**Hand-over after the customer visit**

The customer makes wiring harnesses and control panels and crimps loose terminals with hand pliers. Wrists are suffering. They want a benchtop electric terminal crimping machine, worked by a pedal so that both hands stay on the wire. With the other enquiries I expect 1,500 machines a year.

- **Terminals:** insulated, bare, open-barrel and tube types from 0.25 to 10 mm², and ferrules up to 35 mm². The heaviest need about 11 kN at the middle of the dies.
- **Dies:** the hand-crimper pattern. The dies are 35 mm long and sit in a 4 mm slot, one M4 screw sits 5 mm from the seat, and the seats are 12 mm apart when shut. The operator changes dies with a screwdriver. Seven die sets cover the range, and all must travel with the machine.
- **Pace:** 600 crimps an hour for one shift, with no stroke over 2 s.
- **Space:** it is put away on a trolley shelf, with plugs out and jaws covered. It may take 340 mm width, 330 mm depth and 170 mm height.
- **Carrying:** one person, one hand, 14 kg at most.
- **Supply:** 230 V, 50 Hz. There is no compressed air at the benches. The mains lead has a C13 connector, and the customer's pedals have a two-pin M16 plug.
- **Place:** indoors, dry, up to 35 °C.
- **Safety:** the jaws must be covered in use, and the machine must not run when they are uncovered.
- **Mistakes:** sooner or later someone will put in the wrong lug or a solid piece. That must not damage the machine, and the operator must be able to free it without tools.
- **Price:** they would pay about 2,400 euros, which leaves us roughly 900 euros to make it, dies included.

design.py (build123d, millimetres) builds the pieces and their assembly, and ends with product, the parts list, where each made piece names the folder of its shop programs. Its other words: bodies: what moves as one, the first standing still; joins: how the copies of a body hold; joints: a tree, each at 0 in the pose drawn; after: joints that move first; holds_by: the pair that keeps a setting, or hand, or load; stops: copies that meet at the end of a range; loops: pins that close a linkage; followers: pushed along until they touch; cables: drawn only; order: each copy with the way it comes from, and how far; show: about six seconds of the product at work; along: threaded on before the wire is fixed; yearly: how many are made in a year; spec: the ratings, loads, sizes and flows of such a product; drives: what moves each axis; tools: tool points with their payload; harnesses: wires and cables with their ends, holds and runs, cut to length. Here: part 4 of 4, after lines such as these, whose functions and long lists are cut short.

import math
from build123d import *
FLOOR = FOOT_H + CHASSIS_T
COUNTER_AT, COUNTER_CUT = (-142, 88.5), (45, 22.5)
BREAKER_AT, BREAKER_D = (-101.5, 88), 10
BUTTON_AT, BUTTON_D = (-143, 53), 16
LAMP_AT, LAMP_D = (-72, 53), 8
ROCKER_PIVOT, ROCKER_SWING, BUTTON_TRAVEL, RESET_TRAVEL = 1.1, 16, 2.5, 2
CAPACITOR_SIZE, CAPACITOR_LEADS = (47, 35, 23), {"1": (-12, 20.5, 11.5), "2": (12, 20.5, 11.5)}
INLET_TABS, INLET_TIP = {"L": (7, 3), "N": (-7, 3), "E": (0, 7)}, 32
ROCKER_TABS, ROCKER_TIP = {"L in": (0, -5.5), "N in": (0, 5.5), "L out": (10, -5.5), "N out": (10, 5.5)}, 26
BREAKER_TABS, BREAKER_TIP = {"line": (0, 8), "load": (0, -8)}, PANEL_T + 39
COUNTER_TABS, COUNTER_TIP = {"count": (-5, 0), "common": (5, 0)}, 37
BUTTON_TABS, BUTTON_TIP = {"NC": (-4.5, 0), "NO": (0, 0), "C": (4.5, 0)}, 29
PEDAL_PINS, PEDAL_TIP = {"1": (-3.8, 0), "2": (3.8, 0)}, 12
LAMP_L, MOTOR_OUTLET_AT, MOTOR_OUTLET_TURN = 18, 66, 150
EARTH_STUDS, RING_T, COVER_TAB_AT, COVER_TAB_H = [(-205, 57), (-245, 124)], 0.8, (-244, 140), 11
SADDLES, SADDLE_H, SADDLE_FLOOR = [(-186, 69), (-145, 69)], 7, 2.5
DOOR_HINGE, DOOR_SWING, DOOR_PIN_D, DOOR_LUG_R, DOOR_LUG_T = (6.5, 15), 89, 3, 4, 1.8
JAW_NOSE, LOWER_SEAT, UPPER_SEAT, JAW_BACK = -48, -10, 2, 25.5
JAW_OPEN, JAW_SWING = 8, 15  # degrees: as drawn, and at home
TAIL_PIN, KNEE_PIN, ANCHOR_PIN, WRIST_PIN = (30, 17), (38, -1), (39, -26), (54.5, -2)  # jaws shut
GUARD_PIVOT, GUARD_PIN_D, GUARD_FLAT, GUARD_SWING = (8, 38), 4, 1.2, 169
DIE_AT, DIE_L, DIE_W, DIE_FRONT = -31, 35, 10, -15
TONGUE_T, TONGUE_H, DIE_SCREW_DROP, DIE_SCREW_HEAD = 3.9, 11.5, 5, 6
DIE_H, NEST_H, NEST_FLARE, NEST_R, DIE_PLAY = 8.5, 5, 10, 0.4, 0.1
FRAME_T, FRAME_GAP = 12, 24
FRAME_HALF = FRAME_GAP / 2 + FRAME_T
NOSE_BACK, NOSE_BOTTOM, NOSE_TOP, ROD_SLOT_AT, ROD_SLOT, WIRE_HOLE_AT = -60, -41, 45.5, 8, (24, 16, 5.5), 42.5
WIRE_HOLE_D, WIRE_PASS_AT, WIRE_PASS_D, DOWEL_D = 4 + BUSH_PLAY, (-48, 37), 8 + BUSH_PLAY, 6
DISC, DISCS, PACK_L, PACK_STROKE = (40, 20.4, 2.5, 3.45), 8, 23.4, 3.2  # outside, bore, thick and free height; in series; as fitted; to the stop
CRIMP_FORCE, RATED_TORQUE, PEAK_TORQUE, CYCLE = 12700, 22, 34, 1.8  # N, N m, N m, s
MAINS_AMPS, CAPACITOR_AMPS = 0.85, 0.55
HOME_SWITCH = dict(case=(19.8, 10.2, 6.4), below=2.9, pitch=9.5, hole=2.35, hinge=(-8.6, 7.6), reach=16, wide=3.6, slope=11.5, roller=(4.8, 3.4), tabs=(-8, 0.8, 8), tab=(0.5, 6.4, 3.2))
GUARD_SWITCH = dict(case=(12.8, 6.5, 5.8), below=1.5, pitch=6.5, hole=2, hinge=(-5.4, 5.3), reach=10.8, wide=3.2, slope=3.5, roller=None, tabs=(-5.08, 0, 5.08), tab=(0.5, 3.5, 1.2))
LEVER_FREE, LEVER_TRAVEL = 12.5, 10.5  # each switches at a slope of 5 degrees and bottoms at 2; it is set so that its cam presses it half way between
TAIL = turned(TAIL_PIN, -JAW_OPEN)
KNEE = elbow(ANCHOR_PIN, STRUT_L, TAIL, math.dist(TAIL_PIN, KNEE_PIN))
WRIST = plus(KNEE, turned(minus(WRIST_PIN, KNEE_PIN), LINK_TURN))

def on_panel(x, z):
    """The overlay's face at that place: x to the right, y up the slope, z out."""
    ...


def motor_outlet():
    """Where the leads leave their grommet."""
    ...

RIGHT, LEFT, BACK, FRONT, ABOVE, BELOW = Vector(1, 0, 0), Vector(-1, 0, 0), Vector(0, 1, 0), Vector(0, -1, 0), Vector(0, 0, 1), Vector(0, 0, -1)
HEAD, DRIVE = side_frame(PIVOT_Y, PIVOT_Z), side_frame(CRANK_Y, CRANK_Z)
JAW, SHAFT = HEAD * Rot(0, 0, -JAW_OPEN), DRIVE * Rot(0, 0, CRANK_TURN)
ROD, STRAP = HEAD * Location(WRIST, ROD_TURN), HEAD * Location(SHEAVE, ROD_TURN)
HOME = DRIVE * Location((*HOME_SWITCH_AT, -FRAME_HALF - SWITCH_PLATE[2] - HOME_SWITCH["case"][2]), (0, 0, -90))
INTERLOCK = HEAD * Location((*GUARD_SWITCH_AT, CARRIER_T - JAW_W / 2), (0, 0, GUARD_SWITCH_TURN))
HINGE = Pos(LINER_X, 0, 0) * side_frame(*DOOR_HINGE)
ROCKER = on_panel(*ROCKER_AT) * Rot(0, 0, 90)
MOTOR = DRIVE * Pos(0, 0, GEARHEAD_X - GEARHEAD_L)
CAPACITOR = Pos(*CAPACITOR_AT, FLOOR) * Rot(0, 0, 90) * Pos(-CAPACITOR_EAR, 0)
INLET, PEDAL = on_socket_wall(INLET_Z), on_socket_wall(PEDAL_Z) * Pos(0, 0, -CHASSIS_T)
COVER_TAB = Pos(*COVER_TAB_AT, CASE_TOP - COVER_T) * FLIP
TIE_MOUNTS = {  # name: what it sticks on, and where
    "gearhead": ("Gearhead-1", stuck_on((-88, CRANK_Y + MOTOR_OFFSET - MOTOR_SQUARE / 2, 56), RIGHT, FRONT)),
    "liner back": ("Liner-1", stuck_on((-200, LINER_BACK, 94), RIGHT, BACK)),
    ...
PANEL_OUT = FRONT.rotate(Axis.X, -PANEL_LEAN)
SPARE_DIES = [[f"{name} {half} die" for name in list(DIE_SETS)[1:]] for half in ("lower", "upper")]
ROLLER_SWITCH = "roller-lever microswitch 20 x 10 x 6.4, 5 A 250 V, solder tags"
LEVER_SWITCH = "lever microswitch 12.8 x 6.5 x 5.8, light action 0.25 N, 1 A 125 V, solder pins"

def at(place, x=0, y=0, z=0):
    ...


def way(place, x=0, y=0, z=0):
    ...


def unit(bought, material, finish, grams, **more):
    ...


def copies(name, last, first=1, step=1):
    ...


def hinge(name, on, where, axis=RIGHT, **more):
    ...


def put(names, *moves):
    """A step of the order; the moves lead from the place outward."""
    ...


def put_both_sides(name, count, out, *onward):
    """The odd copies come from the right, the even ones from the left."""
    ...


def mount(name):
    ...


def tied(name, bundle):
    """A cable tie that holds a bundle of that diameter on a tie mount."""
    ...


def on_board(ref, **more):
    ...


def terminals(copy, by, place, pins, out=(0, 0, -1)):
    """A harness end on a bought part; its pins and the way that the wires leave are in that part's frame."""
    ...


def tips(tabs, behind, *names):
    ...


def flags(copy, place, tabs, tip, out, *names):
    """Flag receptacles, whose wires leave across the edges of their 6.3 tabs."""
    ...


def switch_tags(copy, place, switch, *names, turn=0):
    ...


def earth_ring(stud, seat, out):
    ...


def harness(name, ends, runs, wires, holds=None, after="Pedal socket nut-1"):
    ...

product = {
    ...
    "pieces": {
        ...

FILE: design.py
        "Home switch lever": unit(ROLLER_SWITCH, "stainless steel 304", "steel", 0.3),
        "Guard switch": unit(LEVER_SWITCH, "PBT-GF30", "black plastic", 0.6),
        "Guard switch lever": unit(LEVER_SWITCH, "stainless steel 304", "steel", 0.1),
    },
    "bodies": {
        "frame": ["Chassis-1"],
        "crank": ["Eccentric-1", "Gearhead shaft-1", "Key-1", "Home cam-1", "Cam screw-1", "Needles-1", *copies("Bearing inner ring", 2)],  # the needles roll round at half its speed
        "rod": ["Strap-1", "Needle cup-1", "Seat ring-1", *copies("Disc spring", DISCS), "Spring sleeve-1", "Stop washer-1", "Stop screw-1",
                "Rod screw-1", "Push rod-1"],  # the sleeve slides on the strap only in an overload
        "jaw": ["Upper jaw-1", "Upper die-1", "Die screw-2"],
        "link": ["Toggle link-1", "Toggle pin-2", "Toggle pin-3", "Wrist pin-1"],
        "strut": ["Toggle strut-1", "Toggle pin-1"],
        "guard": ["Guard-1", "Guard pin-1", "Guard cam-1"],
        "door": ["Door-1", "Knob-1", "Knob screw-1", "Door magnet-1"],
        "home lever": ["Home switch lever-1"],
        "guard lever": ["Guard switch lever-1"],
        "power rocker": ["Power rocker-1"],
        "direction button": ["Direction button-1"],
        "reset button": ["Breaker pin-1"],
    },
    "joins": [
        *[[name, "Chassis-1", "press"] for name in (*copies("Floor nut", 4), *copies("Standoff", 4), *copies("Earth stud", 2), "Capacitor stud-1")],
        *[[mount(name), host, "glue"] for name, (host, _) in TIE_MOUNTS.items()],
        *[[name, "Chassis-1", "snap"] for name in ("Counter-1", "Power switch-1", "Mains inlet-1")],
        ["Overlay-1", "Chassis-1", "glue"], ["Motor pad-1", "Chassis-1", "glue"], ["Label-1", "Cover-1", "glue"], ["Door magnet-1", "Door-1", "glue"],
        *[[name, "Liner-1", "press"] for name in copies("Liner nut", 2)],
        *[[name, "Liner-1", "weld"] for name in copies("Shelf", 2)],
        *[[name, "Cover-1", "weld"] for name in (*copies("Corner angle", 2), "Earth tab-1")],
        *[[f"{name}-1", shelf_copy, "rests"] for names, shelf_copy in zip(SPARE_DIES, copies("Shelf", 2)) for name in names],
        *[["Pivot pin-1", name, "press"] for name in ("Side plate left-1", "Side plate right-1")],
        ["Toggle pin-1", "Toggle strut-1", "press"],
        *[[pin, "Toggle link-1", "press"] for pin in ("Toggle pin-2", "Toggle pin-3", "Wrist pin-1")],
        *[[name, "Nose block-1", "press"] for name in copies("Frame dowel", 2)],
        ["Bearing outer ring-2", "Motor plate-1", "press"],  # the other floats in the bearing plate
        *[[name, "Eccentric-1", "press"] for name in copies("Bearing inner ring", 2)],
        ["Needle cup-1", "Strap-1", "press"], ["Nose bush-1", "Nose block-1", "glue"], ["Plate bush-1", "Motor plate-1", "glue"], ["Lamp lens-1", "Lamp-1", "press"],
    ],
    "joints": [
        hinge("crank", "frame", at(DRIVE)),
        hinge("rod", "crank", at(STRAP)),
        hinge("jaw", "frame", at(HEAD)),
        hinge("link", "jaw", at(HEAD, *TAIL)),
        hinge("strut", "frame", at(HEAD, *ANCHOR_PIN)),
        hinge("guard", "frame", at(HEAD, *GUARD_PIVOT), LEFT, range=[0, GUARD_SWING], holds_by="hand"),  # its weight keeps it on either stop
        hinge("door", "frame", at(HINGE), range=[0, DOOR_SWING], holds_by="hand"),  # it swings freely, but its magnet holds it shut
        hinge("home lever", "frame", at(HOME, *HOME_SWITCH["hinge"], HOME_SWITCH["case"][2] / 2), LEFT, range=[HOME_SWITCH["slope"] - LEVER_FREE, HOME_SWITCH["slope"] - LEVER_FREE + LEVER_TRAVEL]),
        hinge("guard lever", "frame", at(INTERLOCK, *GUARD_SWITCH["hinge"], GUARD_SWITCH["case"][2] / 2), LEFT, range=[GUARD_SWITCH["slope"] - LEVER_FREE, GUARD_SWITCH["slope"] - LEVER_FREE + LEVER_TRAVEL]),
        hinge("power rocker", "frame", at(ROCKER, z=ROCKER_PIVOT), LEFT, range=[0, ROCKER_SWING], holds_by=["Power rocker-1", "Power switch-1"]),
        {"name": "direction button", "type": "slide", "on": "frame", "moves": "direction button", "at": at(on_panel(*BUTTON_AT)), "axis": list(-PANEL_OUT), "range": [0, BUTTON_TRAVEL],
         "holds_by": ["Direction button-1", "Direction switch-1"]},
        {"name": "reset button", "type": "slide", "on": "frame", "moves": "reset button", "at": at(on_panel(*BREAKER_AT)), "axis": list(-PANEL_OUT), "range": [0, RESET_TRAVEL],
         "holds_by": ["Breaker pin-1", "Breaker-1"]},
    ],
    "loops": [
        {"between": ["link", "strut"], "at": at(HEAD, *KNEE), "axis": list(RIGHT)},
        {"between": ["rod", "link"], "at": at(HEAD, *WRIST), "axis": list(RIGHT)},
    ],
    "stops": [
        {"joint": "guard", "at": 0, "between": ["Guard-1", "Side plate right-1"]},
        {"joint": "guard", "at": GUARD_SWING, "between": ["Guard-1", "Head cover right-1"]},
        {"joint": "door", "at": 0, "between": ["Door magnet-1", "Liner-1"]},
        {"joint": "door", "at": DOOR_SWING, "between": ["Door-1", "Chassis-1"]},
        {"joint": "direction button", "at": BUTTON_TRAVEL, "between": ["Direction button-1", "Direction switch-1"]},
        {"joint": "reset button", "at": RESET_TRAVEL, "between": ["Breaker pin-1", "Breaker-1"]},
    ],
    "followers": [
        {"joint": "home lever", "between": ["Home switch lever-1", "Home cam-1"], "toward": -1},
        {"joint": "guard lever", "between": ["Guard switch lever-1", "Guard cam-1"], "toward": -1},
    ],
    "drives": [{"joint": "crank", "by": ["Gearhead-1", "Gearhead shaft-1"], "rated": RATED_TORQUE, "peak": PEAK_TORQUE, "speed": 360 / CYCLE, "brake": True}],  # a drag brake that only shortens the coast
    "tools": [{"on": "Upper die-1", "at": at(JAW, DIE_AT, LOWER_SEAT + NEST_H), "payload_kg": 0.05}],  # the terminal lies in the lower die, and the upper one works on it
    # Supplies: 230 V AC, 0.85 A at full load from the C14 inlet (fuse T2 A); 12 V DC, 0.25 A from the isolated module on the control board.
    # Mains: inlet, two-pole power switch, live on through the 1 A breaker, both to J1 (Mains lead, Breaker link, Board supply).
    # Earth: inlet to a chassis stud, under a nut of its own (Earth); the motor under a second nut there (Motor earth); another stud bonds the cover (Cover earth).
    # Motor, 90 W: relays K3 and K1 in series switch the live, relay K2 picks either side of the 5 uF capacitor (Motor leads on J2, Capacitor leads on J3).
    # K3 drops out of a run that lasts over 2.2 s, as in a jam, and stays out until the guard is lifted or reverse is chosen.
    # Brake and fan: on the motor's own shaft, no cable.
    # Pedal: 12 V, 2.5 mA; its closing edge sets the run latch, and letting it go clears the latch (Pedal on J4).
    # Direction switch: feeds K2's coil, 33 mA, and cuts each run to a 0.1 s step. Counter: an open collector. Lamp: 15 mA beside K1's coil (Panel on J5).
    # Guard switch: held closed by the shut guard's cam, and open from 5 degrees of lift on; it feeds the coils of K1 and K3, and opening it also clears the latch (Guard switch on J6).
    # Home switch: 12 V, 5.5 mA; closed away from home. Open, by its cam or by a broken lead, it clears the latch and counts (Home switch on J7).
    "cables": [],
    "harnesses": [
        harness("Mains lead", after="Lamp nut-1",
                ends={"inlet": terminals("Mains inlet-1", "spade 6.3", INLET, tips(INLET_TABS, INLET_TIP, "L", "N")),
                      "switch": {**terminals("Power switch-1", "spade 6.3", ROCKER, tips(ROCKER_TABS, ROCKER_TIP, "L in", "N in")), "after": "Power switch-1"}},
                holds={**{f"saddle {k}": {"tie": f"Tie saddle-{k}", "at": [*p, FLOOR + SADDLE_H + 2.7], "along": list(RIGHT)} for k, p in enumerate(SADDLES, 1)},
                       "tie": {**tied("gearhead", 5.4), "after": "Floor screw-1"}},
                runs=[["inlet", 35, "saddle 1"], {"via": ["saddle 1", 42, "saddle 2", 75, [-122, 63, 38], "tie"], "cover": "sleeve"}, ["tie", 45, [-72, 59, 68], "switch"]],
                wires=[["L_FUSED", "inlet.L", "switch.L in", "0.75 mm2 brown", MAINS_AMPS], ["N_INLET", "inlet.N", "switch.N in", "0.75 mm2 blue", MAINS_AMPS]]),
        harness("Breaker link",
                ends={"switch": terminals("Power switch-1", "spade 6.3", ROCKER, tips(ROCKER_TABS, ROCKER_TIP, "L out")),
                      "breaker": flags("Breaker-1", on_panel(*BREAKER_AT), BREAKER_TABS, BREAKER_TIP, (1, 0, 0), "line")},
                runs=[["switch", 45, [-76, 59, 95], "breaker"]],
                wires=[["L_ON", "switch.L out", "breaker.line", "0.75 mm2 brown", MAINS_AMPS]]),
        harness("Board supply",
                ends={"board": on_board("J1"),
                      "switch": terminals("Power switch-1", "spade 6.3", ROCKER, tips(ROCKER_TABS, ROCKER_TIP, "N out")),
                      "breaker": flags("Breaker-1", on_panel(*BREAKER_AT), BREAKER_TABS, BREAKER_TIP, (-1, 0, 0), "load")},
                holds={"fork": {"at": [-133, 53, 60], "along": [0.4, 0, 1]}},
                runs=[["board", 25, "fork", 32, "breaker"], ["fork", 75, [-100, 58, 82], "switch"]],
                wires=[["L", "breaker.load", "board.3", "0.75 mm2 brown", MAINS_AMPS], ["N", "switch.N out", "board.1", "0.75 mm2 blue", MAINS_AMPS]]),
        harness("Earth", after="Mains inlet-1",
                ends={"inlet": terminals("Mains inlet-1", "spade 6.3", INLET, tips(INLET_TABS, INLET_TIP, "E")), "stud": earth_ring(1, 1, RIGHT)},
                runs=[["inlet", 65, [-195, 54, 34], [-183, 54, 24], "stud"]],
                wires=[["PE", "inlet.E", "stud.1", "0.75 mm2 green-yellow"]]),
        harness("Cover earth",
                ends={"stud": earth_ring(2, 2, BACK), "cover": terminals("Earth tab-1", "spade 6.3", COVER_TAB, {"1": (0, 0, COVER_TAB_H)}, (0, 0, 1))},
                runs=[["stud", 135, [-246, 151, 32], [-246, 125, 55], "cover"]],
                wires=[["PE", "stud.1", "cover.1", "0.75 mm2 green-yellow"]]),
        harness("Motor earth", after="Floor screw-1",
                ends={"motor": terminals("Motor-1", "lead", MOTOR * motor_outlet(), {"earth": (4, 0, 0)}, (0, 0, 1)), "stud": earth_ring(1, 3, RIGHT.rotate(Axis.Z, 15))},
                runs=[["motor", 100, [-172, 55, 84], [-172, 58, 40], "stud"]],
                wires=[["PE", "motor.earth", "stud.1", "0.75 mm2 green-yellow"]]),
        harness("Motor leads",
                ends={"motor": terminals("Motor-1", "lead", MOTOR * motor_outlet(), {"common": (1, 0, 0), "cw": (-1, 0, 0), "ccw": (-3, 0, 0)}, (0, 0, 1)), "board": on_board("J2")},
                runs=[{"via": ["motor", 105, [-150, 60, 88], [-120, 52, 60], "board"], "cover": "sleeve"}],
                wires=[["N", "motor.common", "board.1", "AWG20 black", MAINS_AMPS], ["CW", "motor.cw", "board.3", "AWG20 white", MAINS_AMPS], ["CCW", "motor.ccw", "board.5", "AWG20 red", MAINS_AMPS]]),
        harness("Capacitor leads",
                ends={"capacitor": terminals("Capacitor-1", "lead", CAPACITOR, CAPACITOR_LEADS, (0, 1, 0)), "board": on_board("J3")},
                runs=[["capacitor", 60, [-72, 33, 40], [-76, 40, 50], "board"]],
                wires=[["CCW", "capacitor.1", "board.1", "AWG20 black", CAPACITOR_AMPS], ["CW", "capacitor.2", "board.4", "AWG20 black", CAPACITOR_AMPS]]),
        harness("Pedal",
                ends={"socket": terminals("Pedal socket-1", "solder", PEDAL, tips(PEDAL_PINS, PEDAL_TIP)), "board": on_board("J4")},
                holds={"back": tied("liner back", 3.6), "side": tied("liner side", 3.6)},
                runs=[["socket", 55, "back"], {"via": ["back", 80, [-174, 48, 94], [-174, 30, 86], "side"], "cover": "sleeve"}, ["side", 40, "board"]],
                wires=[["PEDAL_IN", "socket.1", "board.1", "AWG24 yellow", 0.003], ["GND", "socket.2", "board.2", "AWG24 black", 0.003]]),
        harness("Panel", after="Lamp nut-1",
                ends={"board": on_board("J5", fitted_in_place=True),
                      "direction": terminals("Direction switch-1", "solder", on_panel(*BUTTON_AT), tips(BUTTON_TABS, BUTTON_TIP, "C", "NO")),
                      "counter": terminals("Counter-1", "solder", on_panel(*COUNTER_AT) * Pos(0, -1.4), tips(COUNTER_TABS, COUNTER_TIP - 2), (0, -1, 0)),
                      "lamp": terminals("Lamp-1", "lead", on_panel(*LAMP_AT), {"plus": (-1.5, 0, -LAMP_L), "minus": (1.5, 0, -LAMP_L)})},
                holds={"tie": tied("panel", 4.2)},
                runs=[["board", 23, "tie"], ["tie", 60, [-122, 22, 64], [-130, 39, 52], "direction"], ["tie", 65, [-128, 20, 67], [-139, 36, 65], "counter"], ["tie", 75, [-110, 22, 64], [-82, 31, 52], "lamp"]],
                wires=[["+12V", "board.1", "direction.C", "AWG24 red", 0.035], ["REVERSE", "board.2", "direction.NO", "AWG24 white", 0.035],
                       ["COUNT", "board.3", "counter.count", "AWG24 violet", 0.001], ["GND", "board.4", "counter.common", "AWG24 black", 0.001],
                       ["GUARDED", "board.5", "lamp.plus", "AWG24 orange", 0.015], ["COIL", "board.6", "lamp.minus", "AWG24 grey", 0.015]]),
        harness("Guard switch", after="Mount stud-1",
                ends={"common": {**switch_tags("Guard switch-1", INTERLOCK, GUARD_SWITCH, "C", turn=20), "after": "Guard switch-1"},  # led up, clear of the jaw's tail
                      "contact": {**switch_tags("Guard switch-1", INTERLOCK, GUARD_SWITCH, "NO", turn=5), "after": "Guard switch-1"},
                      "board": on_board("J6", fitted_in_place=True)},
                holds={"head": tied("head", 2), "panel": tied("panel high", 2.8)},
                runs=[["common", 19, "head"], ["contact", 20, "head"],
                      {"via": ["head", 149, at(DRIVE, -100, WIRE_HOLE_AT), at(DRIVE, NOSE_BACK, WIRE_HOLE_AT), at(DRIVE, *WIRE_PASS_AT, -FRAME_GAP / 2), at(DRIVE, *WIRE_PASS_AT, -FRAME_HALF), [-38, 28, 82], "panel"], "cover": "sleeve"},
                      ["panel", 70, [-90, 13, 56], "board"]],
                wires=[["+12V", "board.1", "common.C", "AWG26 red", 0.06], ["GUARDED", "board.2", "contact.NO", "AWG26 orange", 0.06]]),
        harness("Home switch", after="Floor screw-1",
                ends={"switch": switch_tags("Home switch-1", HOME, HOME_SWITCH, "C", "NC"), "board": on_board("J7")},
                holds={"plate": tied("motor plate", 2.8), "panel": tied("panel low", 2.8)},
                runs=[["switch", 19, "plate"], {"via": ["plate", 52, [-35, 15, 52], "panel"], "cover": "twisted"}, ["panel", 40, "board"]],
                wires=[["HOME_IN", "board.1", "switch.NC", "AWG24 white", 0.006], ["GND", "board.3", "switch.C", "AWG24 black", 0.006]]),
    ],
    "order": [
        put("Chassis-1"),
        put(copies("Floor nut", 4), ABOVE * 110),
        put([*copies("Standoff", 4), *copies("Earth stud", 2), "Capacitor stud-1"], BELOW * 30),
        put("Overlay-1", FRONT * 30),
        put(["Motor pad-1", *copies("Tie saddle", 2)], ABOVE * 110),
        put(copies("Saddle screw", 2), ABOVE * 110),
        put([mount("panel"), mount("panel high"), mount("panel low")], BACK * 170),
        {"group": "liner", "steps": [put("Liner-1"), put(copies("Liner nut", 2), ABOVE * 5, FRONT * 70), put(copies("Shelf", 2), FRONT * 70),
                                     put(mount("liner back"), BACK * 20), put(mount("liner side"), RIGHT * 20)]},
        put("@liner", ABOVE * 110),
        put(copies("Liner screw", 2), BELOW * 30),
        *[put([f"{name}-1" for name in names], ABOVE * (TONGUE_H + 0.5), FRONT * 70) for names in SPARE_DIES],
        {"group": "door", "steps": [put("Door-1"), put("Door magnet-1", BACK * 20), put("Knob-1", FRONT * 20), put("Knob screw-1", BACK * 30)]},
        put("@door", FRONT * 30),
        put("Door pin-1", LEFT * 90),
        put(copies("Door clip", 2), BELOW * 30),
        put("Control board-1", ABOVE * 10, BACK * 160),
        put(copies("Board screw", 4), ABOVE * 25, BACK * 160),
        put("Capacitor-1", ABOVE * 15, BACK * 160),
        put("Capacitor nut-1", ABOVE * 110),
        put("Mains inlet-1", LEFT * 40),
        put("Earth washer-1", ABOVE * 110),
        put("Earth nut-1", ABOVE * 110),
        put(["Counter-1", "Counter display-1"], PANEL_OUT * 60),
        put(["Direction switch-1", "Direction button-1"], PANEL_OUT * 60),
        put(["Lamp-1", "Lamp lens-1"], PANEL_OUT * 60),
        put(["Direction switch nut-1", "Lamp nut-1"], PANEL_OUT * -30, ABOVE * 10, BACK * 140),
        {"group": "spring pack", "steps": [put("Spring sleeve-1"), *[put(name, way(STRAP, 30)) for name in (*copies("Disc spring", DISCS), "Seat ring-1")]]},
        {"group": "strap", "steps": [put("Strap-1"), put(["Needle cup-1", "Needles-1"], RIGHT * 30),
                                     *[put(name, way(STRAP, -40)) for name in ("@spring pack", "Stop washer-1", "Stop screw-1")]]},
        {"group": "home switch", "steps": [put("Switch plate-1"), put(["Home switch-1", "Home switch lever-1"], LEFT * 20), put(copies("Home switch screw", 2), LEFT * 20)]},
        {"group": "gear motor", "steps": [put(["Gearhead-1", "Motor-1", "Gearhead shaft-1"]), put("Key-1", way(SHAFT, 80))]},
        {"group": "drive", "steps": [
            put("Motor plate-1"),
            put(["Bearing outer ring-2", "Bearing inner ring-2"], RIGHT * 20),
            put("Eccentric-1", RIGHT * 40),
            put("@strap", RIGHT * 40),
            put(["Bearing outer ring-1", "Bearing inner ring-1"], RIGHT * 20),
            put("Nose block-1", FRONT * 70),
            put("Nose bush-1", FRONT * 50),
            put([*copies("Frame dowel", 2), "Frame pillar-1"], RIGHT * 50),
            put("Bearing plate-1", RIGHT * 30),
            put(copies("Frame screw", 3), RIGHT * 60),
            put("Home cam-1", LEFT * 30),
            put("Cam screw-1", way(SHAFT, 130)),
            put("@home switch", FRONT * 120),
            put(["Plate bush-1", *copies("Switch plate screw", 2), *copies("Motor spacer", 4)], LEFT * 30),
            put("@gear motor", LEFT * 50),
            put(copies("Motor screw", 4), LEFT * 230),
            put([mount("gearhead"), mount("motor plate")], FRONT * 90)]},
        put("@drive", BACK * 60, ABOVE * 5, BACK * 140),
        put(copies("Floor screw", 4), BELOW * 30),
        put("Earth washer-3", ABOVE * 110),
        put("Earth nut-3", ABOVE * 110),
        *[put([f"Foot-{k}", f"Foot washer-{k}"], BELOW * 30) for k in range(1, 5)],
        put(copies("Foot screw", 4), BELOW * 30),
        {"group": "toggle", "steps": [
            put("Toggle strut-1"), put("Toggle link-1", ABOVE * 30), put("Upper jaw-1", ABOVE * 30), put("Push rod-1", way(ROD, 30)),
            put([*copies("Toggle pin", 3), "Wrist pin-1"], RIGHT * 20), put("Upper die-1", way(JAW, y=-2), way(JAW, -50)), put("Die screw-2", LEFT * 20)]},
        {"group": "head", "steps": [
            put("Side plate left-1"),
            put(["Switch carrier-1", mount("head")], RIGHT * 20),
            put(copies("Carrier screw", 2), RIGHT * 20),
            put(["Guard switch-1", "Guard switch lever-1"], RIGHT * 20),
            put([*copies("Guard switch screw", 2), "Pivot pin-1", "Main stud-1", "Rear stud-1"], RIGHT * 40),
            put("Lower cheek left-1", RIGHT * 40),
            put("Lower filler-1", RIGHT * 40),
            put("Lower die-1", RIGHT * 40),
            put("@toggle", RIGHT * 40),
            put("Lower cheek right-1", RIGHT * 40),
            put("Side plate right-1", RIGHT * 40),
            put("Die screw-1", LEFT * 20),
            *[step for name in ("Main washer", "Rear washer", "Main nut", "Rear nut") for step in put_both_sides(name, 2, 20)]]},
        put("@head", way(ROD, -70)),
        put(copies("Mount stud", 2), RIGHT * 60),
        *put_both_sides("Mount nut", 4, 12, FRONT * 140),
        put("Rod screw-1", RIGHT * 40),
        put("Guard cam-1", FRONT * 1, ABOVE * 20),
        put("Head cover left-1", FRONT * 140),
        put("Head cover right-1", FRONT * 140),
        *[step for name in ("Head cover washer", "Head cover lock washer", "Head cover screw") for step in put_both_sides(name, 4, 15, FRONT * 140)],
        put("Guard-1", FRONT * 80),
        put("Guard pin-1", RIGHT * 50),
        put("Guard clip-1", FRONT * 10),
        put(["Power switch-1", "Power rocker-1"], PANEL_OUT * 190),

        put(["Breaker-1", "Breaker pin-1"], PANEL_OUT * -13, way(on_panel(*BREAKER_AT), y=60)),
        put("Breaker nut-1", PANEL_OUT * 190),
        put("Pedal socket-1", RIGHT * 13, ABOVE * 60),
        put("Pedal socket nut-1", LEFT * 20),
        put("Earth washer-2", ABOVE * 110),
        put("Earth nut-2", ABOVE * 110),
        put("Handle bracket-1", ABOVE * 20),
        put(copies("Bracket screw", 3), ABOVE * 20),
        {"group": "cover", "steps": [put("Cover-1"), put([*copies("Corner angle", 2), "Earth tab-1"], BELOW * 110), put("Label-1", ABOVE * 20)]},
        put("@cover", ABOVE * 110),
        put("Handle-1", ABOVE * 20),
        *[put(copies(name, 2), ABOVE * 50) for name in ("Handle washer", "Handle lock washer", "Handle screw")],
        *put_both_sides("Cover screw", 6, 20),
        put(copies("Cover screw", 8, 7), BACK * 20),
    ],
    "show": [
        {"move": {"guard": 110, "door": DOOR_SWING}, "seconds": 1},
        {"move": {"guard": 0, "door": 0}, "seconds": 1},
        {"move": {"power rocker": ROCKER_SWING}, "seconds": 0.4},
        {"move": {"crank": 720}, "seconds": 2 * CYCLE, "steady": True},
    ],
    "spec": {
        "size": [300, 290, 150],
        "grams": 12000,
        "volts": 230,
        "watts": 90,
        # A crimp that rises to the full force over 2.5 mm, with 0.6 of spring in the head and friction 0.1 in the pins, takes 19 N m in the largest nest,
        # 22 in the middle of the die and 23 in the 25 mm2 nest, for 0.3 s. On mains that are 10% low the motor still pulls 27.
        "work": [{"drive": "crank", "by": "motor", "out": "jaw", "travel": JAW_SWING, "newtons": CRIMP_FORCE * -DIE_AT, "rated": 1000 * RATED_TORQUE}],
        "mates": [["Eccentric-1", "keyed hub 18"], ["Gearhead shaft-1", "keyed shaft 18"], ["Eccentric-1", "shaft seat 6006"], ["Motor plate-1", "housing seat 6006"], ["Bearing plate-1", "housing seat 6006"]],
    },
}
